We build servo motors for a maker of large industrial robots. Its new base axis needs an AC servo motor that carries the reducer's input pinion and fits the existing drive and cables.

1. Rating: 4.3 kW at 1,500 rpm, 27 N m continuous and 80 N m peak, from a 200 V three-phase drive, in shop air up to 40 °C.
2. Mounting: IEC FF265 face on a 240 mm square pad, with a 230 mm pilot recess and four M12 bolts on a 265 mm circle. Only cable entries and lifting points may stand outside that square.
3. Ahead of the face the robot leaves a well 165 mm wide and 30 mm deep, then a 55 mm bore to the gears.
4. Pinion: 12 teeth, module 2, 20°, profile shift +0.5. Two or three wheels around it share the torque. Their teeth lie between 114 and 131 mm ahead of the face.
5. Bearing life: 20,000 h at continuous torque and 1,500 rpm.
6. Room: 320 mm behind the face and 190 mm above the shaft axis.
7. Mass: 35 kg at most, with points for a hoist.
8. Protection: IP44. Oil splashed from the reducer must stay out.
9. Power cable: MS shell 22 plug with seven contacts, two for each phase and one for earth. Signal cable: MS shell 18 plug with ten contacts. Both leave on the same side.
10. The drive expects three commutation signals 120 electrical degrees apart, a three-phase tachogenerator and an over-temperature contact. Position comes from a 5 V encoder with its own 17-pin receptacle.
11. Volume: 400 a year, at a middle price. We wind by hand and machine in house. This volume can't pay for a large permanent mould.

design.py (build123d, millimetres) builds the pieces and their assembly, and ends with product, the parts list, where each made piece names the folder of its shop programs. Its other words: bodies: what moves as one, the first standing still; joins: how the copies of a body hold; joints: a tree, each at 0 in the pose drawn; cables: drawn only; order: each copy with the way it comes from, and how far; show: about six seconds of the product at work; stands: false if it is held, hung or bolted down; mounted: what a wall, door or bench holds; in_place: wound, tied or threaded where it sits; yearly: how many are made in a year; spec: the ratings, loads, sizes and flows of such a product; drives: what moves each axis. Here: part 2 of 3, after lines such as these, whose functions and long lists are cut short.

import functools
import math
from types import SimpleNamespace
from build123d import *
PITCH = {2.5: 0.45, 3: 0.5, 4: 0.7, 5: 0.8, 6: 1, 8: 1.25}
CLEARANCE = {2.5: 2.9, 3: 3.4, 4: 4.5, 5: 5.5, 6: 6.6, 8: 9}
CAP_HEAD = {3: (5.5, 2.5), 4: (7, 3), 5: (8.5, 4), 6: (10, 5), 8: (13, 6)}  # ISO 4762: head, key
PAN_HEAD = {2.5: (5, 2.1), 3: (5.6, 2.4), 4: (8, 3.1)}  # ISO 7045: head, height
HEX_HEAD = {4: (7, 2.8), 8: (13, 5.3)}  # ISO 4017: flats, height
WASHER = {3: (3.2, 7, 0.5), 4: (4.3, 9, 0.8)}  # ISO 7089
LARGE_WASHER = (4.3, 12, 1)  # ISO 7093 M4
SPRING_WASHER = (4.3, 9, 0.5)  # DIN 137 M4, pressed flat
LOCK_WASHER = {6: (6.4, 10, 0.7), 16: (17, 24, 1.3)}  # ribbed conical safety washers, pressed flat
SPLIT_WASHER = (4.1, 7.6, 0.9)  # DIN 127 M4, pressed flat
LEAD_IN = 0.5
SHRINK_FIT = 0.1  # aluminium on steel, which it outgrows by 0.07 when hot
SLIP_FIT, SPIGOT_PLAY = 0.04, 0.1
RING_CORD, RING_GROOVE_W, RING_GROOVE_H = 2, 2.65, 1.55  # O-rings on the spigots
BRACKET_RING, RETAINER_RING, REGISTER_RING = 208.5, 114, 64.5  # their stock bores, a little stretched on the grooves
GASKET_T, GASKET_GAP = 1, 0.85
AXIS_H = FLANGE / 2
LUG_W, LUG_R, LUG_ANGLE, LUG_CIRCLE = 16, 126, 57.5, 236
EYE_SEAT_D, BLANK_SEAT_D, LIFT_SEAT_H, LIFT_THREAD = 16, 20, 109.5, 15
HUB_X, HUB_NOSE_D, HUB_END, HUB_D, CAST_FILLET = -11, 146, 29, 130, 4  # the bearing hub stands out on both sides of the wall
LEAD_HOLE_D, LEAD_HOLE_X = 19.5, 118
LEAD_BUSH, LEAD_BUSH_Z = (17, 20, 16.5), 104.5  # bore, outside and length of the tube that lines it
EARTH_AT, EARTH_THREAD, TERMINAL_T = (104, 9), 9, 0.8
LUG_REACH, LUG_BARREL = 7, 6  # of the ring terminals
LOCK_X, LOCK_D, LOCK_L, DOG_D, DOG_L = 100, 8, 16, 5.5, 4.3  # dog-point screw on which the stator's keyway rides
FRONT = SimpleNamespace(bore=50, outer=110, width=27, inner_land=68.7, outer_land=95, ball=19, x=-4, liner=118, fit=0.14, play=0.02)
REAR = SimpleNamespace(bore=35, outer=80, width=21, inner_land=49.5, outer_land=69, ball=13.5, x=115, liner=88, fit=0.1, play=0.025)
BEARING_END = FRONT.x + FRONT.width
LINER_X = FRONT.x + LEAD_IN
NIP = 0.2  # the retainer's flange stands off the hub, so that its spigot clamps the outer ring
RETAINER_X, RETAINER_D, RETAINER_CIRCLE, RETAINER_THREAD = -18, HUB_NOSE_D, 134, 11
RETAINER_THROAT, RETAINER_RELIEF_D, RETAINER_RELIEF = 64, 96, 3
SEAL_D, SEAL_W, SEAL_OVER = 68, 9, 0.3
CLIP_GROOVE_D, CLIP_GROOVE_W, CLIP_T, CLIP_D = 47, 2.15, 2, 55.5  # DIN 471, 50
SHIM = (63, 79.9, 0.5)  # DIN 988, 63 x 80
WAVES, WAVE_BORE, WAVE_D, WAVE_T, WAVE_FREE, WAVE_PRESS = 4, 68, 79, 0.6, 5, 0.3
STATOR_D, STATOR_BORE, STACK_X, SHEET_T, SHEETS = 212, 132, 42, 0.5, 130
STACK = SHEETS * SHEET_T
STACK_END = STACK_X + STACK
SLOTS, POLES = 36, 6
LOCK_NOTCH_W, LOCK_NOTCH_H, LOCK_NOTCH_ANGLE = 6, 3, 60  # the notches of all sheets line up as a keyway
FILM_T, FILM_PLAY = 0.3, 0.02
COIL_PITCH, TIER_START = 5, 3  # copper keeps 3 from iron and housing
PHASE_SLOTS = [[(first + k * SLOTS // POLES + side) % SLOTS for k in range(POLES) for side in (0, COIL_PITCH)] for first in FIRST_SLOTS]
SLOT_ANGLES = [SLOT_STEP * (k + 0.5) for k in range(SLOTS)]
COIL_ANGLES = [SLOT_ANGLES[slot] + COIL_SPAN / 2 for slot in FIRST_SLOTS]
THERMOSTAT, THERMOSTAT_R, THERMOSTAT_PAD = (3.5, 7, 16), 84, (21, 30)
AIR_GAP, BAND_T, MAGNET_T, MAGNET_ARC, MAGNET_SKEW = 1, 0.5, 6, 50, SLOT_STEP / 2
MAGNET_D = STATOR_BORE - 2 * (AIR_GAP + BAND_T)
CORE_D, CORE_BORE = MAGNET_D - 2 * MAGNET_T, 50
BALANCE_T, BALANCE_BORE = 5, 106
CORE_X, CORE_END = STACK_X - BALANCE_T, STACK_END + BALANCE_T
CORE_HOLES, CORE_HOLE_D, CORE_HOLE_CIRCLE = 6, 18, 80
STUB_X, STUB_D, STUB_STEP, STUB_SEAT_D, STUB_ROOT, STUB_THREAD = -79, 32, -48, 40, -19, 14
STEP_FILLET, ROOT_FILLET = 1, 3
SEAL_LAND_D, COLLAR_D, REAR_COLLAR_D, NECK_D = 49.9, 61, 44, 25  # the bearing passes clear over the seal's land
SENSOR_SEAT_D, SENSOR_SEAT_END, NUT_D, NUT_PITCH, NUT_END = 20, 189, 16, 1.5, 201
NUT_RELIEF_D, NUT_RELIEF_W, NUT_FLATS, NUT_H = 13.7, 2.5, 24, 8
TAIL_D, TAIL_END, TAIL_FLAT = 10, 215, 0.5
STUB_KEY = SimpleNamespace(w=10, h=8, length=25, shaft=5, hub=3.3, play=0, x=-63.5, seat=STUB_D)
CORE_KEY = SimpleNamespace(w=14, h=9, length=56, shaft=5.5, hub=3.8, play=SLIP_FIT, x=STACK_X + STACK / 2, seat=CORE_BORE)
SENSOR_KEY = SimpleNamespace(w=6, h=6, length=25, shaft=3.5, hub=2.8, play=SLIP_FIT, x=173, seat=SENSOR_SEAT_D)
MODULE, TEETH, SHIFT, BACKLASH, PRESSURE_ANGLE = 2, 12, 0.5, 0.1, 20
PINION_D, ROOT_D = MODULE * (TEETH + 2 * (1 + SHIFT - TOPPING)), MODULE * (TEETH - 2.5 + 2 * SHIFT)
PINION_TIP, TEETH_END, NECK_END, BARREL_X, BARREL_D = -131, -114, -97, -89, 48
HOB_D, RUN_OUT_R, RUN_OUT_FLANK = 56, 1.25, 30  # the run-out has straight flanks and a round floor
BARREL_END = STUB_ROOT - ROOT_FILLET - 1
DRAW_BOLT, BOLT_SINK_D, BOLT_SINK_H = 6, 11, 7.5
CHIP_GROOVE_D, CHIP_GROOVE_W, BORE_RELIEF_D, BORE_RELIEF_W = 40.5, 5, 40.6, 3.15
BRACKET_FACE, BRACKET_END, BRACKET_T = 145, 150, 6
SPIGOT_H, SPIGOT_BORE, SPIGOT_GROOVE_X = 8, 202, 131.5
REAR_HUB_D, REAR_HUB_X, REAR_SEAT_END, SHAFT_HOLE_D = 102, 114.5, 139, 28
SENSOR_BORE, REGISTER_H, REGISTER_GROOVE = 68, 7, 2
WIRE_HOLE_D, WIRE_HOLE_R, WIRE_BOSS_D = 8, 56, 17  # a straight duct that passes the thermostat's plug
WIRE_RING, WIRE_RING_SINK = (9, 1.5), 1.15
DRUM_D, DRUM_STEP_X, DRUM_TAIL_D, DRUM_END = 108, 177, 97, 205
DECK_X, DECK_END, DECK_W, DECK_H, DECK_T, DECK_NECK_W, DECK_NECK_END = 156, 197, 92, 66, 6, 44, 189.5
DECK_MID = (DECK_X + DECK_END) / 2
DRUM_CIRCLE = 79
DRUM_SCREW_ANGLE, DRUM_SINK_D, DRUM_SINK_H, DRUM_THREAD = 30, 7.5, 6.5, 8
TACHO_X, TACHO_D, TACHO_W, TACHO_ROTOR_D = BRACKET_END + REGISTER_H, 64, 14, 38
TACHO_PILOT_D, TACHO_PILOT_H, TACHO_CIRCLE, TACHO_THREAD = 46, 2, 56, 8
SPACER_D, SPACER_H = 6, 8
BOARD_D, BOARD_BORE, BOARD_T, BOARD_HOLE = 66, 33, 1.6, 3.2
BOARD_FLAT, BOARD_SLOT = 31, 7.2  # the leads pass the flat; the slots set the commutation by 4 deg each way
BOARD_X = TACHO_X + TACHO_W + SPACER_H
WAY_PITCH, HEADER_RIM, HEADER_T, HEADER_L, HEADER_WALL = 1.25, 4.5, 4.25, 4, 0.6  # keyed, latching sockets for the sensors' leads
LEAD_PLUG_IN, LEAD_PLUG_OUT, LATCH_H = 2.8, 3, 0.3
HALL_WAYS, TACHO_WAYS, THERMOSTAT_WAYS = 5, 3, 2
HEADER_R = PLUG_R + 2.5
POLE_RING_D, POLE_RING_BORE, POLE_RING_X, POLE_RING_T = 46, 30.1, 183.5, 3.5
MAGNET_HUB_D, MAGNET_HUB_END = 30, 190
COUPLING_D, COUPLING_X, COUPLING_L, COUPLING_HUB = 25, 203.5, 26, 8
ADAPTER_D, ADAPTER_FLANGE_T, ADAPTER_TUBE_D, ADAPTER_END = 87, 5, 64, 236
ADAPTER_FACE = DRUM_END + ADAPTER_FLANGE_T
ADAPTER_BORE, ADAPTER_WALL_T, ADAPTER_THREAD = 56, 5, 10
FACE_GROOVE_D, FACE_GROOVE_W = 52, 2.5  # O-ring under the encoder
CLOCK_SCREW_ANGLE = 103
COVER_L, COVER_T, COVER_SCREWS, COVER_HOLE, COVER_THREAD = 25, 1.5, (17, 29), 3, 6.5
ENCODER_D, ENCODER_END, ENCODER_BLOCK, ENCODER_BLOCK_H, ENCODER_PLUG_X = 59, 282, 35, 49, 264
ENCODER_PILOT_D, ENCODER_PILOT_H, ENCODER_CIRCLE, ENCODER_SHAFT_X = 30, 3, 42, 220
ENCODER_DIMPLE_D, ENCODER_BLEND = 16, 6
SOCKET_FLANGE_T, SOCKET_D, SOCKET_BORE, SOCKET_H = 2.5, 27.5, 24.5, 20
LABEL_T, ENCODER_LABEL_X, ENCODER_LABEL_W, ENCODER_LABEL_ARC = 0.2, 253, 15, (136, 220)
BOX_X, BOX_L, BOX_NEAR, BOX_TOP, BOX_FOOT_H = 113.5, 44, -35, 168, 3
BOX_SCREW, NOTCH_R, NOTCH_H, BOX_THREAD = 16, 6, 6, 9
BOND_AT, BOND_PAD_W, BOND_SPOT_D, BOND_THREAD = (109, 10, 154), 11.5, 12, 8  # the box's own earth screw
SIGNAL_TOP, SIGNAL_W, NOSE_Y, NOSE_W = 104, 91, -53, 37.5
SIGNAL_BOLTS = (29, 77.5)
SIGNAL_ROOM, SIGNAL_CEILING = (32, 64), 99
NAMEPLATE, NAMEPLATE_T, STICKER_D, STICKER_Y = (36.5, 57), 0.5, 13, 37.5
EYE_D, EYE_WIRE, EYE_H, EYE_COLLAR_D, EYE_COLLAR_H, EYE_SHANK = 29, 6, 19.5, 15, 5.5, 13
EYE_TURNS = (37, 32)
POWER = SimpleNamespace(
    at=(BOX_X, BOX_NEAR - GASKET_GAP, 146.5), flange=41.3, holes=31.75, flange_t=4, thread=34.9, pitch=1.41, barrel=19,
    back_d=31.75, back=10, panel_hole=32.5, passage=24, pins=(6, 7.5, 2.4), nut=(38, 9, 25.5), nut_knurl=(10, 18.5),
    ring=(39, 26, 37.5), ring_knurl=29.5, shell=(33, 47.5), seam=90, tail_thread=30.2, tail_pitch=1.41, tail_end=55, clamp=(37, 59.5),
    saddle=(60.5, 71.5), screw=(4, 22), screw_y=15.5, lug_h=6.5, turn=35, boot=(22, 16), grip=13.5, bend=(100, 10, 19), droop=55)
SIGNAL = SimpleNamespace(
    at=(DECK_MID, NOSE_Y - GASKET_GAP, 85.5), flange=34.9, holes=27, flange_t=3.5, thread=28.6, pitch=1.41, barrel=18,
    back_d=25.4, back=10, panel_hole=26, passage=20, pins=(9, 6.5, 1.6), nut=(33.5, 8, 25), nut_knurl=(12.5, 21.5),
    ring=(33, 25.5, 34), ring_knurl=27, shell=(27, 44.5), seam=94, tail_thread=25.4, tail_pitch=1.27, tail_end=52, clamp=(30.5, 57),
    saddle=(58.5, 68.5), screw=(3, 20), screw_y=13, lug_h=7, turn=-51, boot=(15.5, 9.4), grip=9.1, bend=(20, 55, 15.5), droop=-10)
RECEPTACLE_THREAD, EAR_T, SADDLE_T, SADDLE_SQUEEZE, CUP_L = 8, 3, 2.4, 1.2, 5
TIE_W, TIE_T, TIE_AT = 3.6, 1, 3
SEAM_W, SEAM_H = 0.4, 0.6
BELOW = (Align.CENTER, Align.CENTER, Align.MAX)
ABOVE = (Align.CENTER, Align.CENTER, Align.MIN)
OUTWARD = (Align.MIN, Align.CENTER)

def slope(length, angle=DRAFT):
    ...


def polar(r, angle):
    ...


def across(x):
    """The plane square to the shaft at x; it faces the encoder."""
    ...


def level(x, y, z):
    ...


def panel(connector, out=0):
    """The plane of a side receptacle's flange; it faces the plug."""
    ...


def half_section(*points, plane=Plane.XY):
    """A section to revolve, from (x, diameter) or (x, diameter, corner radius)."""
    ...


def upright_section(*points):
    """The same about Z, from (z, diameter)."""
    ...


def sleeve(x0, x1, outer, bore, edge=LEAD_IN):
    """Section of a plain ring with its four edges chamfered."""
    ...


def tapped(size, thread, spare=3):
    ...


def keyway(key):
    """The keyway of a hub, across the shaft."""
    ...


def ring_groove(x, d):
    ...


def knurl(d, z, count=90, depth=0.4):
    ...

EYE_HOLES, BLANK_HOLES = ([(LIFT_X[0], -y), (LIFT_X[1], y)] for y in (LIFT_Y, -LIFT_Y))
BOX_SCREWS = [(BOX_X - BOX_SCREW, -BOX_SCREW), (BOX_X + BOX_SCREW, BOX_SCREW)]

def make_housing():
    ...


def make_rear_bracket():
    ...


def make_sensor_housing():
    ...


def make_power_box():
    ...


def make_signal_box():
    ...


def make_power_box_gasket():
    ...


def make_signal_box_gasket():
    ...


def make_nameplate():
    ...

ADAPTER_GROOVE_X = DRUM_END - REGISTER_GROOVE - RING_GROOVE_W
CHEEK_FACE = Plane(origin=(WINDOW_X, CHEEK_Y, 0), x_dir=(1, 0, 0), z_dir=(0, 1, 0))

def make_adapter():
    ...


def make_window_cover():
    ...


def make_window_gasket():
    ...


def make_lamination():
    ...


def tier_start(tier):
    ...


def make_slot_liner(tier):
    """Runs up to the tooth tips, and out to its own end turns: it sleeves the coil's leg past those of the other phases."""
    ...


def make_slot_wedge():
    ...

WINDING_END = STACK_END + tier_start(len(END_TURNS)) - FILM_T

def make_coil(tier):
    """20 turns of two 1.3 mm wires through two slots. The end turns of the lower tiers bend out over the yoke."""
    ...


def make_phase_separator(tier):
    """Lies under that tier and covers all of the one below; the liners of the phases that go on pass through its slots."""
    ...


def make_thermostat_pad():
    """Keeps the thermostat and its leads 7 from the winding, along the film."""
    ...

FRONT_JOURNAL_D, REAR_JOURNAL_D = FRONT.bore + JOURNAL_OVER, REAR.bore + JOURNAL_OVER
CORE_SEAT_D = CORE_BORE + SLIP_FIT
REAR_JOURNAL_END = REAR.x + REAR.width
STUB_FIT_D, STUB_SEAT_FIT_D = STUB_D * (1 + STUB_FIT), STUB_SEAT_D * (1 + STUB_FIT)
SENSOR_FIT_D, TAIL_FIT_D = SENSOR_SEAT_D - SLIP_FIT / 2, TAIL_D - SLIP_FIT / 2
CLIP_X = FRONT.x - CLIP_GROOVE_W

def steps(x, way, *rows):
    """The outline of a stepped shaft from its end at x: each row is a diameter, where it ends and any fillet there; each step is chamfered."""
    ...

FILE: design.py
SHAFT_FRONT_STEPS = [(STUB_FIT_D, STUB_STEP, STEP_FILLET), (STUB_SEAT_FIT_D, STUB_ROOT, ROOT_FILLET), (SEAL_LAND_D, CLIP_X), (FRONT_JOURNAL_D, BEARING_END), (COLLAR_D, CORE_X)]
SHAFT_REAR_STEPS = [(TAIL_FIT_D, NUT_END), (NUT_D, SENSOR_SEAT_END), (SENSOR_FIT_D, TACHO_X), (NECK_D, REAR_JOURNAL_END), (REAR_JOURNAL_D, REAR.x),
                    (REAR_COLLAR_D, CORE_END), (CORE_SEAT_D, CORE_X)]
KEYS = (STUB_KEY, CORE_KEY, SENSOR_KEY)


def make_shaft():
    with BuildPart() as shaft:
        revolve(half_section((STUB_X, 0), *steps(STUB_X, 1, *SHAFT_FRONT_STEPS), *steps(TAIL_END, -1, *SHAFT_REAR_STEPS)[::-1], (TAIL_END, 0)), Axis.X)
        for x, width, d in ((CLIP_X, CLIP_GROOVE_W, CLIP_GROOVE_D), (SENSOR_SEAT_END, NUT_RELIEF_W, NUT_RELIEF_D)):
            revolve(half_section((x, d), (x + width, d), (x + width, COLLAR_D), (x, COLLAR_D)), Axis.X, mode=Mode.SUBTRACT)
        for key in KEYS:
            with BuildSketch(level(key.x, 0, key.seat / 2 - key.shaft)):
                SlotOverall(key.length, key.w)
            extrude(amount=key.h, mode=Mode.SUBTRACT)
        with Locations((COUPLING_X, 0, TAIL_D / 2 - TAIL_FLAT)):
            Box(TAIL_END - COUPLING_X, TAIL_D, TAIL_D, align=(Align.MIN, Align.CENTER, Align.MIN), mode=Mode.SUBTRACT)
        with Locations(Plane.ZY.offset(-STUB_X)):
            add(tapped(DRAW_BOLT, STUB_THREAD), mode=Mode.SUBTRACT)
    return shaft.part


BALANCE_SEAT_D = BALANCE_BORE + SHRINK_FIT  # knurled


def make_rotor_core():
    with BuildPart() as core:
        revolve(half_section((CORE_X, CORE_BORE + 2), *steps(CORE_X, 1, (BALANCE_SEAT_D, STACK_X)), (STACK_X, CORE_D), (STACK_END, CORE_D),
                             *steps(CORE_END, -1, (BALANCE_SEAT_D, STACK_END))[::-1], (CORE_END, CORE_BORE + 2), (CORE_END - 1, CORE_BORE), (CORE_X + 1, CORE_BORE)), Axis.X)
        with Locations(across(CORE_END)), PolarLocations(CORE_HOLE_CIRCLE / 2, CORE_HOLES):
            Hole(CORE_HOLE_D / 2)
        extrude(keyway(CORE_KEY), CORE_END, mode=Mode.SUBTRACT)
    return core.part


def make_balance_ring():
    with BuildPart() as ring:
        revolve(sleeve(0, BALANCE_T, MAGNET_D, BALANCE_BORE), Axis.X)
    return ring.part


def make_magnet():
    with BuildPart() as magnet:
        revolve(half_section((0, CORE_D), (0, MAGNET_D), (STACK / 2, MAGNET_D), (STACK / 2, CORE_D)), Axis.X, MAGNET_ARC)
    return magnet.part


def make_magnet_hub():
    x, disc = TACHO_X + TACHO_W, POLE_RING_X + POLE_RING_T
    with BuildPart() as hub:
        revolve(half_section((x, SENSOR_SEAT_D + 1), *steps(x, 1, (MAGNET_HUB_D, disc)), (disc, POLE_RING_D), (MAGNET_HUB_END, POLE_RING_D),
                             (MAGNET_HUB_END, SENSOR_SEAT_D), (x + LEAD_IN, SENSOR_SEAT_D)), Axis.X)
        extrude(keyway(SENSOR_KEY), MAGNET_HUB_END, mode=Mode.SUBTRACT)
    return hub.part


def tooth_gap():
    """One gap of the involute pinion, on its top; it runs out in the arc of the hob."""
    pitch_r, alpha = MODULE * TEETH / 2, math.radians(PRESSURE_ANGLE)
    base_r, root_r = pitch_r * math.cos(alpha), ROOT_D / 2
    thickness = MODULE * (math.pi / 2 + 2 * SHIFT * math.tan(alpha)) - BACKLASH

    def flank(r):
        pressure = math.acos(min(base_r / r, 1))
        half_tooth = thickness / (2 * pitch_r) + math.tan(alpha) - alpha - math.tan(pressure) + pressure
        return polar(r, 90 - math.degrees(math.pi / TEETH - half_tooth))

    height = PINION_D / 2 + 0.3 - root_r
    points = [flank(base_r + (PINION_D / 2 + 0.3 - base_r) * k / 5) for k in range(6)]
    with BuildPart() as gap:
        with BuildSketch(across(PINION_TIP)):
            with BuildLine():
                Spline(*points)
                Polyline((0, root_r), flank(root_r), points[0])
                Line(points[-1], (0, PINION_D / 2 + 1))
                mirror(about=Plane.YZ)
            make_face()
        extrude(amount=TEETH_END - PINION_TIP, dir=(1, 0, 0))
        for angle in (-90, -78, -66, -54):
            run, rise = polar(HOB_D / 2, angle)
            with BuildSketch(across(TEETH_END + run)):
                floor = root_r + HOB_D / 2 + rise
                vee = floor + RUN_OUT_R - RUN_OUT_R / math.sin(math.radians(RUN_OUT_FLANK))
                half = slope(floor + height - vee, RUN_OUT_FLANK)
                Polygon((0, vee), (half, floor + height), (-half, floor + height), align=None)
                fillet(vertices().sort_by(Axis.Y)[0], RUN_OUT_R)
        loft()
    return gap.part


PINION_OUTSIDE = [(PINION_TIP, PINION_D - 2), (PINION_TIP + 1, PINION_D), (NECK_END, PINION_D), (BARREL_X, BARREL_D - 6), (BARREL_X, BARREL_D - 2), (BARREL_X + 1, BARREL_D),
                  (BARREL_END - LEAD_IN, BARREL_D), (BARREL_END, BARREL_D - 1)]
BORE_STEP = STUB_STEP - STEP_FILLET
PINION_SEAT = [(BARREL_END, STUB_SEAT_D + 2), (BARREL_END - 1, STUB_SEAT_D), (BORE_STEP, STUB_SEAT_D), (BORE_STEP, STUB_D + 2), (BORE_STEP - 1, STUB_D),
               (STUB_X, STUB_D), (STUB_X, CLEARANCE[DRAW_BOLT])]
BORE_GROOVES = [(STUB_X, CHIP_GROOVE_W, CHIP_GROOVE_D), (BORE_STEP, BORE_RELIEF_W, BORE_RELIEF_D)]  # run-outs of keyway and grinding wheel
BOLT_SEAT_X = PINION_TIP + BOLT_SINK_H


def make_pinion():
    with BuildPart() as pinion:
        revolve(half_section(*PINION_OUTSIDE, *PINION_SEAT, (BOLT_SEAT_X, CLEARANCE[DRAW_BOLT]), (BOLT_SEAT_X, BOLT_SINK_D), (PINION_TIP, BOLT_SINK_D)), Axis.X)
        for x, width, d in BORE_GROOVES:
            revolve(half_section((x, 0), (x, d), (x + width, d), (x + width, 0)), Axis.X, mode=Mode.SUBTRACT)
        extrude(keyway(STUB_KEY), STUB_X + 1, mode=Mode.SUBTRACT)
        with Locations(*[Rot(360 * (k + 0.5) / TEETH, 0, 0) for k in range(TEETH)]):
            add(tooth_gap(), mode=Mode.SUBTRACT)
    return pinion.part


# ---- Bearing seats
FRONT_LINER = (BEARING_END - LINER_X, FRONT.liner + FRONT.fit, FRONT.outer + FRONT.play)
REAR_LINER = (REAR_SEAT_END - REAR_HUB_X, REAR.liner + REAR.fit, REAR.outer + REAR.play)


def make_front_liner():
    with BuildPart() as liner:
        revolve(sleeve(0, *FRONT_LINER), Axis.X)
    return liner.part


def make_rear_liner():
    with BuildPart() as liner:
        revolve(sleeve(0, *REAR_LINER), Axis.X)
    return liner.part


RETAINER_JOINT, RETAINER_SPIGOT_D, RETAINER_GROOVE_X = HUB_X - NIP, FRONT.liner - SLIP_FIT, HUB_X + REGISTER_GROOVE
RETAINER_RIM = [(RETAINER_X, RETAINER_D - 2), (RETAINER_X + 1, RETAINER_D), (RETAINER_JOINT, RETAINER_D)]
RETAINER_SPIGOT = [(FRONT.x, RETAINER_SPIGOT_D - 2), (FRONT.x - 1, RETAINER_SPIGOT_D), (RETAINER_JOINT, RETAINER_SPIGOT_D)]
RETAINER_INSIDE = [(FRONT.x, RETAINER_RELIEF_D), (FRONT.x - RETAINER_RELIEF, RETAINER_RELIEF_D), (FRONT.x - RETAINER_RELIEF, RETAINER_THROAT)]
SEAL_SEAT = [(RETAINER_X, SEAL_D + 2), (RETAINER_X + 1, SEAL_D), (RETAINER_X + SEAL_W, SEAL_D), (RETAINER_X + SEAL_W, RETAINER_THROAT)]


def make_bearing_retainer():
    """A cap that goes on from outside: it is centred in the hub, clamps the outer ring and carries the shaft seal."""
    with BuildPart() as retainer:
        revolve(half_section(*RETAINER_RIM, *RETAINER_SPIGOT[::-1], *RETAINER_INSIDE, *SEAL_SEAT[::-1]), Axis.X)
        revolve(half_section(*ring_groove(RETAINER_GROOVE_X, RETAINER_SPIGOT_D)), Axis.X, mode=Mode.SUBTRACT)
        with Locations(across(RETAINER_X)), PolarLocations(RETAINER_CIRCLE / 2, 4, 45):
            Hole(CLEARANCE[5] / 2)
    return retainer.part


def make_hall_board():
    with BuildPart() as board:
        with BuildSketch():
            Circle(BOARD_D / 2)
            Circle(BOARD_BORE / 2, mode=Mode.SUBTRACT)
            with Locations((0, BOARD_FLAT)):
                Rectangle(BOARD_D, BOARD_D, align=(Align.CENTER, Align.MIN), mode=Mode.SUBTRACT)
            with PolarLocations(TACHO_CIRCLE / 2, 3, DRUM_SCREW_ANGLE):
                SlotOverall(BOARD_SLOT, BOARD_HOLE, rotation=90, mode=Mode.SUBTRACT)
        extrude(amount=BOARD_T)
    return board.part


# ---- Bought parts
def make_ring(bore, outer, height):
    """Washers, shims, spacers and other plain rings."""
    with BuildPart() as ring:
        Cylinder(outer / 2, height, align=ABOVE)
        Hole(bore / 2)
    return ring.part


def shank(d, length):
    tip = min(0.12 * d, 0.6)
    return [(-length, 0), (-length, d - 2 * tip), (tip - length, d), (0, d)]


def make_cap_screw(d, length):
    head, key = CAP_HEAD[d]
    with BuildPart() as screw:
        revolve(upright_section(*shank(d, length), (0, head), (0.9 * d, head), (d, head - 0.17 * d), (d, 0)), Axis.Z)
        with BuildSketch(Plane.XY.offset(d)):
            RegularPolygon(key / 2, 6, major_radius=False)
        extrude(amount=-0.55 * d, mode=Mode.SUBTRACT)
    return screw.part


def make_pan_screw(d, length):
    head, height = PAN_HEAD[d]
    with BuildPart() as screw:
        revolve(upright_section(*shank(d, length), (0, head), (height, head, 0.55 * height), (height, 0)), Axis.Z)
        with BuildSketch(Plane.XY.offset(height)):
            Rectangle(0.55 * head, 0.12 * head)
            Rectangle(0.12 * head, 0.55 * head)
        extrude(amount=-0.6 * height, mode=Mode.SUBTRACT)
    return screw.part


def make_slotted_screw(d, length):
    head, height = CAP_HEAD[d][0], 0.7 * d
    with BuildPart() as screw:
        revolve(upright_section(*shank(d, length), (0, head), (height, head, 0.25 * d), (height, 0)), Axis.Z)
        with Locations((0, 0, height)):
            Box(head, 0.28 * d, height, rotation=(0, 0, 30), mode=Mode.SUBTRACT)
    return screw.part


def make_hex_bolt(d, length):
    flats, height = HEX_HEAD[d]
    with BuildPart() as bolt:
        with BuildSketch():
            RegularPolygon(flats / 2, 6, major_radius=False)
        extrude(amount=height)
        revolve(upright_section((0, 0), (0, 1.2 * flats), (height - 0.075 * flats, 1.2 * flats), (height, 0.95 * flats), (height, 0)), Axis.Z, mode=Mode.INTERSECT)
        revolve(upright_section(*shank(d, length), (0, 0)), Axis.Z)
    return bolt.part


def make_set_screw(d, length):
    with BuildPart() as screw:
        revolve(upright_section(*shank(d, length), (0, 0)), Axis.Z)
        with BuildSketch():
            RegularPolygon(d / 4, 6, major_radius=False)
        extrude(amount=-d / 2, mode=Mode.SUBTRACT)
    return screw.part


def make_dog_screw():
    """Stands on its dog point."""
    with BuildPart() as screw:
        revolve(upright_section((0, 0), (0, DOG_D), (DOG_L, DOG_D), (DOG_L + 1, LOCK_D), (LOCK_L, LOCK_D), (LOCK_L, 0)), Axis.Z)
        with BuildSketch(Plane.XY.offset(LOCK_L)):
            RegularPolygon(LOCK_D / 4, 6, major_radius=False)
        extrude(amount=-5, mode=Mode.SUBTRACT)
    return screw.part


def make_lock_nut():
    with BuildPart() as nut:
        with BuildSketch():
            RegularPolygon(NUT_FLATS / 2, 6, major_radius=False)
            Circle(NUT_D / 2, mode=Mode.SUBTRACT)
        extrude(amount=NUT_H)
    return nut.part


def make_eyebolt():
    with BuildPart() as eye:
        revolve(upright_section(*shank(8, EYE_SHANK), (0, EYE_COLLAR_D), (EYE_COLLAR_H, EYE_COLLAR_D, 1), (EYE_H - EYE_D / 2 + 2, EYE_WIRE - 1), (EYE_H - EYE_D / 2 + 2, 0)), Axis.Z)
        with Locations((0, 0, EYE_H)):
            Torus((EYE_D - EYE_WIRE) / 2, EYE_WIRE / 2, rotation=(90, 0, 0))
    return eye.part


def make_key(key):
    with BuildPart() as feather:
        with BuildSketch():
            SlotOverall(key.length, key.w)
        extrude(amount=key.h)
    return feather.part


def make_o_ring(bore, cord):
    with BuildPart() as ring:
        Torus((bore + cord) / 2, cord / 2)
    return ring.part


def ball_row(bearing, play=0):
    with BuildPart() as row:
        with Locations(across(bearing.width / 2)):
            Torus((bearing.bore + bearing.outer) / 4, bearing.ball / 2 + play)
    return row.part


def make_inner_ring(bearing):
    with BuildPart() as ring:
        revolve(half_section((0, bearing.bore, 1), (0, bearing.inner_land), (bearing.width, bearing.inner_land), (bearing.width, bearing.bore, 1)), Axis.X)
        add(ball_row(bearing, SLIP_FIT), mode=Mode.SUBTRACT)
    return ring.part


def make_outer_ring(bearing):
    """With its row of balls and two seals, which lie a little below the faces."""
    w, land, bore = bearing.width, bearing.outer_land, bearing.inner_land + 0.1
    with BuildPart() as ring:
        revolve(half_section((0.6, bore), (0.6, land), (0, land), (0, bearing.outer, 1), (w, bearing.outer, 1), (w, land), (w - 0.6, land), (w - 0.6, bore)), Axis.X)
        add(ball_row(bearing))
    return ring.part


def make_circlip():
    with BuildPart() as clip:
        with BuildSketch():
            with Locations((0, -0.8)):
                Circle(CLIP_D / 2)
            with Locations((0, CLIP_D / 2 - 0.5)):
                RectangleRounded(14, 6.5, 2.5)
                with GridLocations(8, 0, 2, 1):
                    Circle(1.25, mode=Mode.SUBTRACT)
            Circle(CLIP_GROOVE_D / 2, mode=Mode.SUBTRACT)
            Rectangle(2, CLIP_D, align=(Align.CENTER, Align.MIN), mode=Mode.SUBTRACT)
        extrude(amount=CLIP_T)
    return clip.part


WAVE_GAP = REAR_SEAT_END - REAR_JOURNAL_END - SHIM[2]


def make_wave_washer():
    """Pressed from its free height into its room, where it gives 190 N; drawn a little higher than that room."""
    height = (WAVE_GAP + WAVE_PRESS - WAVE_T) / 2
    with BuildPart() as washer:
        for angle in range(5, 360, 10):
            with BuildSketch(Plane.XZ.rotated((0, 0, angle))):
                with Locations(((WAVE_D + WAVE_BORE) / 4, height * math.sin(math.radians(WAVES * angle)))):
                    Rectangle((WAVE_D - WAVE_BORE) / 2, WAVE_T)
        loft()
    return washer.part


def make_shaft_seal():
    lip, rim = SEAL_LAND_D - 0.6, SEAL_D + SEAL_OVER
    with BuildPart() as seal:
        revolve(half_section((0, rim), (SEAL_W, rim), (SEAL_W, SEAL_LAND_D + 0.4), (SEAL_W - 2.5, SEAL_LAND_D + 2), (2.5, lip), (1, lip + 3), (1, lip + 7),
                             (SEAL_W - 2, lip + 9), (SEAL_W - 2, SEAL_D - 4), (0, SEAL_D - 4)), Axis.X)
    return seal.part


def make_tacho_stator():
    bore = TACHO_ROTOR_D + 1
    with BuildPart() as stator:
        revolve(half_section((-TACHO_PILOT_H, bore), (-TACHO_PILOT_H, TACHO_PILOT_D - SLIP_FIT), (0, TACHO_PILOT_D - SLIP_FIT), (0, TACHO_D), (TACHO_W, TACHO_D),
                             (TACHO_W, TACHO_PILOT_D + 3), (TACHO_W + 4, TACHO_PILOT_D + 3, 2), (TACHO_W + 4, bore, 2)), Axis.X)
        with Locations(across(0)), PolarLocations(TACHO_CIRCLE / 2, 3, DRUM_SCREW_ANGLE):
            Hole(CLEARANCE[3] / 2)
    return stator.part


def make_tacho_rotor():
    with BuildPart() as rotor:
        revolve(sleeve(0, TACHO_W, TACHO_ROTOR_D, SENSOR_SEAT_D), Axis.X)
        extrude(keyway(SENSOR_KEY), TACHO_W, mode=Mode.SUBTRACT)
    return rotor.part


def make_thermostat():
    with BuildPart() as thermostat:
        Box(*THERMOSTAT, align=(Align.MIN, Align.CENTER, Align.CENTER))
        fillet(thermostat.edges().filter_by(Axis.Z), 1)
    return thermostat.part


def header_width(ways):
    return (ways - 1) * WAY_PITCH + HEADER_RIM


def plug_nose(ways, play=0):
    """Section of a lead plug where it enters its socket; one corner is cut away as a key."""
    with BuildSketch() as nose:
        Rectangle(header_width(ways) - 2 * HEADER_WALL + play, HEADER_T - 2 * HEADER_WALL + play)
        chamfer(nose.vertices().sort_by_distance((HEADER_RIM, -HEADER_RIM, 0))[0], HEADER_WALL)
    return nose.sketch


def make_header(ways):
    """The socket of a lead plug, with its mouth at the origin and a window for the latch."""
    with BuildPart() as header:
        Box(header_width(ways), HEADER_T, HEADER_L, align=BELOW)
        extrude(plug_nose(ways, SLIP_FIT), -LEAD_PLUG_IN, mode=Mode.SUBTRACT)
        with Locations((0, HEADER_T / 2, -LEAD_PLUG_IN / 3)):
            Box(2, 3 * HEADER_WALL, LEAD_PLUG_IN / 2, align=BELOW, mode=Mode.SUBTRACT)
    return header.part


def make_lead_plug(ways):
    back, catch = HEADER_T / 2 - HEADER_WALL, -LEAD_PLUG_IN / 3 - SLIP_FIT
    with BuildPart() as plug:
        extrude(plug_nose(ways), -LEAD_PLUG_IN)
        extrude(plug_nose(ways), LEAD_PLUG_OUT)
        with BuildSketch(Plane.YZ):
            Polygon((back, catch), (back, catch - 4 * LATCH_H), (back + LATCH_H + SLIP_FIT, catch), align=None)
        extrude(amount=0.9, both=True)
    return plug.part


def make_earth_lug():
    with BuildPart() as lug:
        Cylinder(4, TERMINAL_T, align=ABOVE)
        with Locations((0, -3, 0)):
            Box(4, 4.5, TERMINAL_T, align=(Align.CENTER, Align.MAX, Align.MIN))
        with Locations((0, -LUG_REACH, 0)):
            Cylinder(2.2, LUG_BARREL, align=ABOVE)
        Hole(WASHER[4][0] / 2)
    return lug.part


def make_coupling():
    folds = [(COUPLING_HUB + 1 + k, COUPLING_D - (1, 1, 5, 5)[k % 4]) for k in range(COUPLING_L - 2 * COUPLING_HUB - 1)]
    with BuildPart() as coupling:
        revolve(half_section((0, TAIL_D), (0, COUPLING_D), (COUPLING_HUB, COUPLING_D), (COUPLING_HUB, COUPLING_D - 5), *folds, (COUPLING_L - COUPLING_HUB, COUPLING_D - 5),
                             (COUPLING_L - COUPLING_HUB, COUPLING_D), (COUPLING_L, COUPLING_D), (COUPLING_L, TAIL_D)), Axis.X)
        with Locations(level(COUPLING_HUB / 2, 0, 0), Plane.ZX.shift_origin((COUPLING_L - COUPLING_HUB / 2, 0, 0))):
            Cylinder(2, COUPLING_D, align=ABOVE, mode=Mode.SUBTRACT)
    return coupling.part


def make_encoder_case():
    nose = ADAPTER_END - ENCODER_PILOT_H
    with BuildPart() as case:
        revolve(half_section((nose, TAIL_D + 0.1), (nose, ENCODER_PILOT_D - SLIP_FIT), (ADAPTER_END, ENCODER_PILOT_D - SLIP_FIT), (ADAPTER_END, ENCODER_D),
                             (ENCODER_END, ENCODER_D, 2), (ENCODER_END, ENCODER_DIMPLE_D), (ENCODER_END - 0.5, ENCODER_DIMPLE_D - 1), (ENCODER_END - 0.5, 0),
                             (ENCODER_PLUG_X, 0), (ENCODER_PLUG_X, TAIL_D + 0.1)), Axis.X)
        with BuildSketch(level(ENCODER_PLUG_X, 0, ENCODER_BLOCK_H)):
            RectangleRounded(ENCODER_BLOCK, ENCODER_BLOCK, 3)
        extrude(amount=ENCODER_D / 4 - ENCODER_BLOCK_H)
        with BuildSketch(across(ENCODER_PLUG_X)) as blend:  # the block's sides run into the drum
            Circle(ENCODER_D / 2)
            Rectangle(ENCODER_BLOCK, ENCODER_BLOCK_H, align=(Align.CENTER, Align.MIN))
            fillet([v for v in blend.vertices() if 0 < v.Y < ENCODER_D / 2 and abs(v.X) < ENCODER_BLOCK / 2 + 0.1], ENCODER_BLEND)
            Circle(ENCODER_D / 4, mode=Mode.SUBTRACT)
        extrude(amount=ENCODER_BLOCK / 2 - 3, both=True)
        with Locations(level(ENCODER_PLUG_X, 0, ENCODER_BLOCK_H)):
            Hole(SIGNAL.panel_hole / 2, SIGNAL.back + 1)
            with GridLocations(SIGNAL.holes, SIGNAL.holes, 2, 2):
                Hole(1.25, RECEPTACLE_THREAD)
        with Locations(across(ADAPTER_END)), PolarLocations(ENCODER_CIRCLE / 2, 3, 90):
            Hole(1.5, RECEPTACLE_THREAD)
    return case.part


def make_encoder_shaft():
    with BuildPart() as shaft:
        revolve(half_section((ENCODER_SHAFT_X, 0), *steps(ENCODER_SHAFT_X, 1, (TAIL_FIT_D, ENCODER_PLUG_X - 0.1)), (ENCODER_PLUG_X - 0.1, 0)), Axis.X)
        with Locations((ENCODER_SHAFT_X, TAIL_D / 2 - TAIL_FLAT, 0)):
            Box(TAIL_D, TAIL_D, TAIL_D, align=(Align.MIN, Align.MIN, Align.CENTER), mode=Mode.SUBTRACT)
    return shaft.part


def flange_outline(connector, hole):
    with BuildSketch() as flange:
        RectangleRounded(connector.flange, connector.flange, 3.5)
        with GridLocations(connector.holes, connector.holes, 2, 2):
            Circle(hole / 2, mode=Mode.SUBTRACT)
    return flange.sketch


def make_encoder_receptacle():
    threads = [(z + rise, SOCKET_D - fall) for z in range(7, SOCKET_H - 1) for rise, fall in ((0, 1), (0.5, 0))]
    with BuildPart() as socket:
        extrude(flange_outline(SIGNAL, CLEARANCE[2.5]), SOCKET_FLANGE_T)
        revolve(upright_section((-SIGNAL.back, 0), (-SIGNAL.back, SIGNAL.back_d), (1, SIGNAL.back_d), (1, SOCKET_D - 1), *threads, (SOCKET_H, SOCKET_D - 1),
                                (SOCKET_H, SOCKET_BORE), (5, SOCKET_BORE), (5, 0)), Axis.Z)
        with BuildSketch(Plane.XY.offset(5)):  # 17 pins
            with PolarLocations(8.6, 12, 180):
                Circle(0.7)
            with PolarLocations(4, 5, 180):
                Circle(0.7)
        extrude(amount=9)
        with Locations((-SOCKET_BORE / 2, 0, 5)):  # polarising key
            Cylinder(1.1, SOCKET_H - 7, align=ABOVE)
    return socket.part

def make_encoder_label():
    with BuildPart() as label:
        revolve(half_section((0, ENCODER_D), (0, ENCODER_D + 2 * LABEL_T), (ENCODER_LABEL_W, ENCODER_D + 2 * LABEL_T), (ENCODER_LABEL_W, ENCODER_D)),
                Axis.X, ENCODER_LABEL_ARC[1] - ENCODER_LABEL_ARC[0])
    return label.part


def make_sticker():
    with BuildPart() as sticker:
        Cylinder(STICKER_D / 2, LABEL_T, align=ABOVE)
    return sticker.part


def contacts(c):
    count, r, _ = c.pins
    return [polar(r, 360 * k / count) for k in range(count)] + [(0, 0)]


def make_receptacle(c):
    with BuildPart() as receptacle:
        extrude(flange_outline(c, CLEARANCE[3]), c.flange_t)
        revolve(upright_section((-c.back, 0), (-c.back, c.back_d), (1, c.back_d), (1, c.thread), (c.barrel, c.thread), (c.barrel, c.thread - 5), (c.flange_t, c.thread - 5), (c.flange_t, 0)), Axis.Z)
        with Locations(*contacts(c)):  # pins in front, solder cups behind
            Cylinder(c.pins[2] / 2, c.barrel - 4, align=ABOVE)
            Cylinder(c.pins[2] / 2 + 0.7, c.back + CUP_L, align=BELOW)
    return receptacle.part


def make_receptacle_gasket(c):
    with BuildPart() as gasket:
        extrude(flange_outline(c, CLEARANCE[3]), GASKET_T)
        Hole(c.panel_hole / 2)
    return gasket.part


def make_plug(c):
    (nut_d, nut_start, nut_end), (ring_d, ring_start, ring_end), (shell_d, shell_end) = c.nut, c.ring, c.shell
    nose_d, room_d = c.thread - 5.2, c.tail_thread - 4
    with BuildPart() as plug:
        revolve(upright_section((c.flange_t, 0), (c.flange_t, nose_d), (c.barrel, nose_d), (c.barrel, c.thread), (nut_start, c.thread), (nut_start, nut_d - 0.9),
                                (nut_end, nut_d - 0.9), (nut_end, shell_d - 2), (ring_start, shell_d - 2), (ring_start, ring_d - 0.9), (ring_end, ring_d - 0.9),
                                (ring_end, shell_d - 1), (shell_end, shell_d - 1), (shell_end, c.tail_thread), (c.tail_end, c.tail_thread), (c.tail_end, room_d),
                                (ring_start, room_d), (ring_start, 0)), Axis.Z)
        for d, start, end in ((nut_d, *c.nut_knurl), (ring_d, c.ring_knurl, ring_end)):
            with BuildSketch(Plane.XY.offset(start)):
                add(knurl(d, 0))
                Circle(d / 2 - 1, mode=Mode.SUBTRACT)
            extrude(amount=end - start)
        with Locations((0, 0, ring_end)), PolarLocations(shell_d / 2 - 0.7, 6, c.seam + 30):  # grip ribs
            Cylinder(1.3, shell_end - ring_end - 0.5, align=ABOVE)
        with Locations((0, 0, ring_end)), PolarLocations((shell_d - 1) / 2, 2, c.seam):  # seam of the split backshell
            Box(2 * SEAM_H, SEAM_W, shell_end - ring_end, align=ABOVE, mode=Mode.SUBTRACT)
        with Locations((0, 0, nut_end - 1.5)), PolarLocations(nut_d / 2 - 0.5, 3, 100), GridLocations(0, 10, 1, 2):  # lock-wire slots
            Box(4, 6, 1.8, mode=Mode.SUBTRACT)
        with Locations(*contacts(c)):
            Cylinder(c.pins[2] / 2 + 0.05, c.barrel - 3, align=ABOVE, mode=Mode.SUBTRACT)
    return plug.part


def make_cable_clamp(c):
    (d, end), start = c.clamp, c.shell[1]
    with BuildPart() as clamp:
        revolve(upright_section((start, c.tail_thread), (start, d - 1, 0.8), (end, d - 1, 0.8), (end, c.boot[0] + 0.2), (c.tail_end + 0.5, c.boot[0] + 0.2), (c.tail_end + 0.5, c.tail_thread)), Axis.Z)
        with Locations((0, 0, start + 0.8)), PolarLocations(d / 2 - 0.6, 6, 90):  # grip ribs
            Cylinder(1.1, end - start - 1.6, align=ABOVE)
        for way in (1, -1):  # ears between the saddles
            with Locations((0, way * c.screw_y, end - 1)):
                Box(EAR_T, 2 * (c.screw_y - c.boot[0] / 2) - 0.6, c.saddle[1] - end + 1, align=ABOVE)
            with Locations(Plane.YZ.shift_origin((0, way * c.screw_y, sum(c.saddle) / 2))):
                Hole(CLEARANCE[c.screw[0]] / 2, EAR_T)
    return clamp.part


def make_saddle(c):
    """One hole is clear and one tapped, so that the two screws go in from opposite sides."""
    start, end = c.saddle
    bore = c.boot[0] - SADDLE_SQUEEZE
    with BuildPart() as saddle:
        with BuildSketch(Plane.YZ.offset(EAR_T / 2)):
            with Locations((0, (start + end) / 2)):
                SlotOverall(2 * c.screw_y + end - start, end - start)
        extrude(amount=c.lug_h - EAR_T / 2)
        with BuildSketch(Plane.XY.offset(start)):
            Circle(bore / 2 + SADDLE_T)
            with Locations((EAR_T / 2, 0)):
                Rectangle(bore, 2 * bore, align=OUTWARD, mode=Mode.INTERSECT)
        extrude(amount=end - start)
        Hole(bore / 2, 2 * end)
        for y, d in ((c.screw_y, CLEARANCE[c.screw[0]]), (-c.screw_y, c.screw[0])):
            with Locations(Plane.YZ.shift_origin((0, y, (start + end) / 2))):
                Hole(d / 2, bore)
    return saddle.part


def along_bushing(c, past):
    """The plane square to a bushing, so far past the end of its bend."""
    radius, angle, _ = c.bend
    way = Vector(-math.sin(math.radians(angle)), 0, math.cos(math.radians(angle)))
    x, z = polar(radius, angle)
    return Plane(origin=Vector(x - radius, 0, c.saddle[1] + 0.5 + z) + way * past, x_dir=(0, 1, 0), z_dir=way)


def make_bushing(c):
    radius, angle, tail = c.bend
    start, knee = c.tail_end + 1, c.saddle[1] + 0.5
    with BuildPart() as bushing:
        with BuildLine(Plane.XZ):
            Line((0, start), (0, knee))
            bend = JernArc((0, knee), (0, 1), radius, angle)
            PolarLine(bend @ 1, tail, 90 + angle)
        with BuildSketch(Plane.XY.offset(start)):
            Circle(c.boot[0] / 2)
            Circle(c.boot[1] / 2, mode=Mode.SUBTRACT)
        sweep()
        with BuildSketch(Plane.XY.offset(start)):  # under the saddles it closes on the wires
            Circle(sum(c.boot) / 4)
            Circle(c.grip / 2, mode=Mode.SUBTRACT)
        extrude(amount=c.saddle[1] - start)
        with BuildSketch(along_bushing(c, tail)):  # seam between its two nested sleeves
            Circle(sum(c.boot) / 4 + SEAM_W / 2)
            Circle(sum(c.boot) / 4 - SEAM_W / 2, mode=Mode.SUBTRACT)
        extrude(amount=SEAM_H, both=True, mode=Mode.SUBTRACT)
    return bushing.part


def make_cable_tie():
    with BuildPart() as tie:
        Cylinder(SIGNAL.boot[0] / 2 + TIE_T, TIE_W, align=ABOVE)
        with Locations((-SIGNAL.boot[0] / 2 - 2, 0, 0)):
            Box(4, 4.5, TIE_W, align=ABOVE)
        Hole(SIGNAL.boot[0] / 2 - 0.1)
    return tie.part


# The mouths of the sensors' sockets; each lies with its back on the board, the tachogenerator or the signal box's ceiling
HALL_HEADER, TACHO_HEADER = (Plane(origin=(x + HEADER_T / 2, 0, HEADER_R), x_dir=(0, -1, 0), z_dir=(0, 0, 1)) for x in (BOARD_X + BOARD_T, TACHO_X + TACHO_W))
THERMOSTAT_HEADER = Plane(origin=(DECK_MID, 0, SIGNAL_CEILING - HEADER_T / 2), x_dir=(1, 0, 0), z_dir=(0, 1, 0))

if __name__ == "__main__":
    motor = Pos(0, 0, AXIS_H)

    def on_axis(x, angle=0):
        """For pieces drawn along X."""
        return motor * Pos(x, 0, 0) * Rot(angle, 0, 0)

    def facing_back(x, r=0, angle=0):
        """For pieces drawn along Z, which then points to the encoder."""
        return motor * across(x).location * Rot(0, 0, angle) * Pos(r, 0, 0)

    def facing_front(x, r, angle):
        return facing_back(x, r, angle) * Rot(180, 0, 0)

    def on_top(x, y, z):
        return motor * Pos(x, y, z)

    def on_key(key):
        return on_top(key.x, 0, key.seat / 2 - key.shaft)

    def corners(a, b):
        return [(i * a / 2, j * b / 2) for i in (-1, 1) for j in (-1, 1)]

    def saddle_places(c):
        return [motor * panel(c).location * Rot(0, 0, c.turn + half) for half in (0, 180)]

    def saddle_screw(c, washer=0):
        return Pos(c.lug_h + washer, c.screw_y, sum(c.saddle) / 2) * Rot(0, 90, 0)

    power, signal, cheek = (motor * plane.location for plane in (panel(POWER), panel(SIGNAL), CHEEK_FACE))
    power_boot, signal_boot = power * Rot(0, 0, POWER.droop), signal * Rot(0, 0, SIGNAL.droop)
    earth_seats = [on_top(*EARTH_AT, AXIS_H), on_top(*BOND_AT) * Rot(0, 0, 90) * Rot(180, 0, 0)]
    hall_header, tacho_header, thermostat_header = (motor * plane.location for plane in (HALL_HEADER, TACHO_HEADER, THERMOSTAT_HEADER))
    pole_angles = [360 * k / POLES for k in range(POLES)]
    drum_angles = [DRUM_SCREW_ANGLE + 120 * k for k in range(3)]
    diagonals = (45, 135, 225, 315)
    set_screw_r = TAIL_D / 2 - TAIL_FLAT + 8
    lamination, wedge, separator, outer_separator = make_lamination(), make_slot_wedge(), make_phase_separator(1), make_phase_separator(2)
    liner_u, liner_w, liner_v = (make_slot_liner(tier) for tier in range(3))
    coil_u, coil_w, coil_v = (make_coil(tier) for tier in range(3))
    magnet, balance_ring, eyebolt = make_magnet(), make_balance_ring(), make_eyebolt()
    register_ring, set_screw = make_o_ring(REGISTER_RING, RING_CORD), make_set_screw(4, 8)
    washer_3, washer_4, large_washer, spacer = make_ring(*WASHER[3]), make_ring(*WASHER[4]), make_ring(*LARGE_WASHER), make_ring(BOARD_HOLE, SPACER_D, SPACER_H)
    split_washer, spring_washer, earth_lug = make_ring(*SPLIT_WASHER), make_ring(*SPRING_WASHER), make_earth_lug()
    cap_3x12, cap_4x14, cap_4x50, cap_4x55, cap_5x16, cap_6x22 = (make_cap_screw(*size) for size in ((3, 12), (4, 14), (4, 50), (4, 55), (5, 16), (6, 22)))
    pan_25x8, pan_3x10, pan_3x30, pan_4x8 = (make_pan_screw(*size) for size in ((2.5, 8), (3, 10), (3, 30), (4, 8)))
    hex_4x45, hex_8x12 = make_hex_bolt(4, 45), make_hex_bolt(8, 12)
    power_saddle, signal_saddle = make_saddle(POWER), make_saddle(SIGNAL)
    slotted_4, slotted_3 = make_slotted_screw(*POWER.screw), make_slotted_screw(*SIGNAL.screw)
    squeezed = (GASKET_T - GASKET_GAP) / 2

    assembly = Compound(children=[
        motor * make_housing(),  # Housing-1
        on_axis(LINER_X) * make_front_liner(),  # Front liner-1
        *[facing_back(STACK_X + k * SHEET_T, 0, 90 - LOCK_NOTCH_ANGLE) * lamination for k in range(SHEETS)],  # Lamination
        *[facing_back(STACK_X - tier_start(0), 0, SLOT_ANGLES[slot]) * liner_u for slot in PHASE_SLOTS[0]],  # Slot liner
        *[facing_back(STACK_X - tier_start(1), 0, SLOT_ANGLES[slot]) * liner_w for slot in PHASE_SLOTS[1]],  # Slot liner W
        *[facing_back(STACK_X - tier_start(2), 0, SLOT_ANGLES[slot]) * liner_v for slot in PHASE_SLOTS[2]],  # Slot liner V
        *[facing_back(STACK_X - TIER_START, 0, SLOT_ANGLES[slot]) * wedge for slots in PHASE_SLOTS for slot in slots],  # Slot wedge
        *[facing_back(STACK_X, 0, a + COIL_ANGLES[0]) * coil_u for a in pole_angles],  # Coil U
        *[facing_back(STACK_X, 0, a + COIL_ANGLES[1]) * coil_w for a in pole_angles],  # Coil W
        *[facing_back(STACK_X, 0, a + COIL_ANGLES[2]) * coil_v for a in pole_angles],  # Coil V
        *[facing_back(x) * separator for x in (STACK_X - tier_start(1), STACK_END + tier_start(1) - FILM_T)],  # Phase separator
        *[facing_back(x) * outer_separator for x in (STACK_X - tier_start(2), STACK_END + tier_start(2) - FILM_T)],  # Outer phase separator
        facing_back(WINDING_END) * Pos(0, THERMOSTAT_R, 0) * make_thermostat_pad(),  # Thermostat pad-1
        on_top(WINDING_END + FILM_T, 0, THERMOSTAT_R) * make_thermostat(),  # Thermostat-1
        on_top(LOCK_X, 0, STATOR_D / 2 - LOCK_NOTCH_H) * make_dog_screw(),  # Stator screw-1
        on_top(LEAD_HOLE_X, 0, LEAD_BUSH_Z) * make_ring(*LEAD_BUSH),  # Lead bush-1
        motor * make_shaft(),  # Shaft-1
        on_key(CORE_KEY) * make_key(CORE_KEY),  # Core key-1
        motor * make_rotor_core(),  # Rotor core-1
        *[on_axis(x) * balance_ring for x in (CORE_X, STACK_END)],  # Balance ring
        *[on_axis(STACK_X + row * STACK / 2, a + row * MAGNET_SKEW) * magnet for row in (0, 1) for a in pole_angles[::2]],  # North magnet
        *[on_axis(STACK_X + row * STACK / 2, a + row * MAGNET_SKEW) * magnet for row in (0, 1) for a in pole_angles[1::2]],  # South magnet
        facing_back(CORE_X + 1) * make_ring(MAGNET_D + 2 * FILM_PLAY, MAGNET_D + 2 * BAND_T, CORE_END - CORE_X - 2),  # Magnet band-1
        motor * make_bearing_retainer(),  # Bearing retainer-1
        facing_back(RETAINER_GROOVE_X + RING_GROOVE_W / 2) * make_o_ring(RETAINER_RING, RING_CORD),  # Retainer O-ring-1
        on_axis(FRONT.x) * make_inner_ring(FRONT),  # Front bearing inner ring-1
        on_axis(FRONT.x) * make_outer_ring(FRONT),  # Front bearing outer ring-1
        facing_back(FRONT.x - CLIP_T) * make_circlip(),  # Circlip-1
        *[facing_front(RETAINER_X, RETAINER_CIRCLE / 2, a) * cap_5x16 for a in diagonals],  # Retainer screw
        on_axis(RETAINER_X) * make_shaft_seal(),  # Shaft seal-1
        on_key(STUB_KEY) * make_key(STUB_KEY),  # Pinion key-1
        motor * make_pinion(),  # Pinion-1
        facing_front(BOLT_SEAT_X, 0, 0) * make_ring(*LOCK_WASHER[DRAW_BOLT]),  # Draw bolt washer-1
        facing_front(BOLT_SEAT_X - LOCK_WASHER[DRAW_BOLT][2], 0, 0) * make_cap_screw(DRAW_BOLT, 55),  # Draw bolt-1
        on_axis(REAR.x) * make_inner_ring(REAR),  # Rear bearing inner ring-1
        on_axis(REAR.x) * make_outer_ring(REAR),  # Rear bearing outer ring-1
        facing_back(REAR_JOURNAL_END) * make_ring(*SHIM),  # Shim-1
        facing_back(REAR_SEAT_END - WAVE_GAP / 2) * make_wave_washer(),  # Wave washer-1
        motor * make_rear_bracket(),  # Rear bracket-1
        on_axis(REAR_HUB_X) * make_rear_liner(),  # Rear liner-1
        facing_back(SPIGOT_GROOVE_X + RING_GROOVE_W / 2) * make_o_ring(BRACKET_RING, RING_CORD),  # Bracket O-ring-1
        *[facing_back(BRACKET_END, LUG_CIRCLE / 2, LUG_ANGLE + 90 * k) * cap_6x22 for k in range(4)],  # Bracket screw
        on_key(SENSOR_KEY) * make_key(SENSOR_KEY),  # Sensor key-1
        on_axis(TACHO_X) * make_tacho_stator(),  # Tacho stator-1
        on_axis(TACHO_X) * make_tacho_rotor(),  # Tacho rotor-1
        *[facing_back(TACHO_X + TACHO_W, TACHO_CIRCLE / 2, a) * spacer for a in drum_angles],  # Board spacer
        facing_back(BOARD_X) * make_hall_board(),  # Hall board-1
        hall_header * make_header(HALL_WAYS),  # Hall socket-1
        hall_header * make_lead_plug(HALL_WAYS),  # Hall plug-1
        tacho_header * make_header(TACHO_WAYS),  # Tacho socket-1
        tacho_header * make_lead_plug(TACHO_WAYS),  # Tacho plug-1
        thermostat_header * make_header(THERMOSTAT_WAYS),  # Thermostat socket-1
        thermostat_header * make_lead_plug(THERMOSTAT_WAYS),  # Thermostat plug-1
        *[facing_back(BOARD_X + BOARD_T, TACHO_CIRCLE / 2, a) * washer_3 for a in drum_angles],  # Board washer
        *[facing_back(BOARD_X + BOARD_T + WASHER[3][2], TACHO_CIRCLE / 2, a) * pan_3x30 for a in drum_angles],  # Board screw
        motor * make_magnet_hub(),  # Magnet hub-1
        facing_back(POLE_RING_X) * make_ring(POLE_RING_BORE, POLE_RING_D, POLE_RING_T),  # Pole ring-1
        facing_back(MAGNET_HUB_END) * make_ring(*LOCK_WASHER[NUT_D]),  # Sensor nut washer-1
        facing_back(MAGNET_HUB_END + LOCK_WASHER[NUT_D][2]) * make_lock_nut(),  # Sensor nut-1
        *[facing_back(x + RING_GROOVE_W / 2) * register_ring for x in (BRACKET_END + REGISTER_GROOVE, ADAPTER_GROOVE_X)],  # Register O-ring
        facing_back(BRACKET_END - WIRE_RING_SINK / 2, WIRE_HOLE_R, 90) * make_o_ring(*WIRE_RING),  # Lead O-ring-1
        motor * make_sensor_housing(),  # Sensor housing-1
        *[facing_back(DRUM_END - DRUM_SINK_H, DRUM_CIRCLE / 2, a) * cap_4x55 for a in drum_angles],  # Sensor housing screw
        on_axis(COUPLING_X) * make_coupling(),  # Coupling-1
        on_top(COUPLING_X + COUPLING_HUB / 2, 0, set_screw_r) * set_screw,  # Coupling set screw-1
        on_top(COUPLING_X + COUPLING_L - COUPLING_HUB / 2, set_screw_r, 0) * Rot(-90, 0, 0) * set_screw,  # Coupling set screw-2
        motor * make_adapter(),  # Adapter-1
        *[facing_back(ADAPTER_FACE, DRUM_CIRCLE / 2, a) * split_washer for a in diagonals],  # Adapter washer
        *[facing_back(ADAPTER_FACE + SPLIT_WASHER[2], DRUM_CIRCLE / 2, a) * cap_4x14 for a in diagonals],  # Adapter screw
        facing_back(ADAPTER_FACE, DRUM_CIRCLE / 2, CLOCK_SCREW_ANGLE) * pan_3x10,  # Clocking screw-1
        cheek * Pos(0, 0, -squeezed) * make_window_gasket(),  # Window gasket-1
        cheek * Pos(0, 0, GASKET_GAP) * make_window_cover(),  # Window cover-1
        *[cheek * Pos(x, y, GASKET_GAP + COVER_T) * pan_25x8 for x, y in corners(*COVER_SCREWS)],  # Cover screw
        facing_back(ADAPTER_END - RING_GROOVE_H / 2) * make_o_ring(FACE_GROOVE_D - RING_CORD, RING_CORD),  # Encoder O-ring-1
        motor * make_encoder_case(),  # Encoder case-1
        motor * make_encoder_shaft(),  # Encoder shaft-1
        *[facing_front(ADAPTER_END - ADAPTER_WALL_T, ENCODER_CIRCLE / 2, a) * pan_3x10 for a in (90, 210, 330)],  # Encoder screw
        on_top(ENCODER_PLUG_X, 0, ENCODER_BLOCK_H) * make_encoder_receptacle(),  # Encoder receptacle-1
        *[on_top(ENCODER_PLUG_X + x, y, ENCODER_BLOCK_H + SOCKET_FLANGE_T) * pan_25x8 for x, y in corners(SIGNAL.holes, SIGNAL.holes)],  # Encoder receptacle screw
        on_axis(ENCODER_LABEL_X, ENCODER_LABEL_ARC[0]) * make_encoder_label(),  # Encoder label-1
        *[seat * earth_lug for seat in earth_seats],  # Earth lug
        *[seat * Pos(0, 0, TERMINAL_T) * spring_washer for seat in earth_seats],  # Earth washer
        *[seat * Pos(0, 0, TERMINAL_T + SPRING_WASHER[2]) * pan_4x8 for seat in earth_seats],  # Earth screw
        on_top(0, 0, AXIS_H - squeezed) * make_power_box_gasket(),  # Power box gasket-1
        motor * make_power_box(),  # Power box-1
        *[on_top(x, y, BOX_TOP - NOTCH_H) * washer_4 for x, y in BOX_SCREWS],  # Power box washer
        *[on_top(x, y, BOX_TOP - NOTCH_H + WASHER[4][2]) * cap_4x50 for x, y in BOX_SCREWS],  # Power box screw
        power * Pos(0, 0, squeezed - GASKET_T) * make_receptacle_gasket(POWER),  # Power receptacle gasket-1
        power * make_receptacle(POWER),  # Power receptacle-1
        *[power * Pos(x, y, POWER.flange_t) * washer_3 for x, y in corners(POWER.holes, POWER.holes)],  # Power receptacle washer
        *[power * Pos(x, y, POWER.flange_t + WASHER[3][2]) * cap_3x12 for x, y in corners(POWER.holes, POWER.holes)],  # Power receptacle screw
        power * make_plug(POWER),  # Power plug-1
        power * Rot(0, 0, POWER.turn) * make_cable_clamp(POWER),  # Power cable clamp-1
        power_boot * make_bushing(POWER),  # Power bushing-1
        *[place * power_saddle for place in saddle_places(POWER)],  # Power saddle
        *[place * saddle_screw(POWER) * split_washer for place in saddle_places(POWER)],  # Power saddle washer
        *[place * saddle_screw(POWER, SPLIT_WASHER[2]) * slotted_4 for place in saddle_places(POWER)],  # Power saddle screw
        on_top(DECK_MID, 0, DECK_H - squeezed) * make_signal_box_gasket(),  # Signal box gasket-1
        motor * make_signal_box(),  # Signal box-1
        *[on_top(DECK_MID + x, y, SIGNAL_TOP) * large_washer for x, y in corners(*SIGNAL_BOLTS)],  # Signal box washer
        *[on_top(DECK_MID + x, y, SIGNAL_TOP + LARGE_WASHER[2]) * hex_4x45 for x, y in corners(*SIGNAL_BOLTS)],  # Signal box bolt
        signal * Pos(0, 0, squeezed - GASKET_T) * make_receptacle_gasket(SIGNAL),  # Signal receptacle gasket-1
        signal * make_receptacle(SIGNAL),  # Signal receptacle-1
        *[signal * Pos(x, y, SIGNAL.flange_t) * pan_3x10 for x, y in corners(SIGNAL.holes, SIGNAL.holes)],  # Signal receptacle screw
        signal * make_plug(SIGNAL),  # Signal plug-1
        signal * Rot(0, 0, SIGNAL.turn) * make_cable_clamp(SIGNAL),  # Signal cable clamp-1
        signal_boot * make_bushing(SIGNAL),  # Signal bushing-1
        *[place * signal_saddle for place in saddle_places(SIGNAL)],  # Signal saddle
        *[place * saddle_screw(SIGNAL) * slotted_3 for place in saddle_places(SIGNAL)],  # Signal saddle screw
        signal_boot * along_bushing(SIGNAL, TIE_AT).location * make_cable_tie(),  # Cable tie-1
        on_top(DECK_MID, 0, SIGNAL_TOP) * make_nameplate(),  # Nameplate-1
        on_top(DECK_MID, STICKER_Y, SIGNAL_TOP) * make_sticker(),  # Inspection seal-1
        *[on_top(x, y, LIFT_SEAT_H) * Rot(0, 0, turn) * eyebolt for (x, y), turn in zip(EYE_HOLES, EYE_TURNS)],  # Eyebolt
        *[on_top(x, y, LIFT_SEAT_H) * hex_8x12 for x, y in BLANK_HOLES],  # Blanking bolt
    ])


def copies(name, count):
    return [f"{name}-{k + 1}" for k in range(count)]


def made(folder, material, finish):
    return {"folder": folder, "material": material, "finish": finish}


def bought(name, material, finish, grams, **more):
    return {"bought": name, "material": material, "finish": finish, "grams": grams, **more}


def thread(male, d, start, end, pitch=None):
    return {"male": male, "d": d, "pitch": pitch or PITCH[d], "from": list(start), "to": list(end)}


def put(names, way, travel):
    return {"put": [names] if isinstance(names, str) else names, "from": list(way), "travel": travel}


def wound(names):
    return {"put": names, "in_place": "wound"}
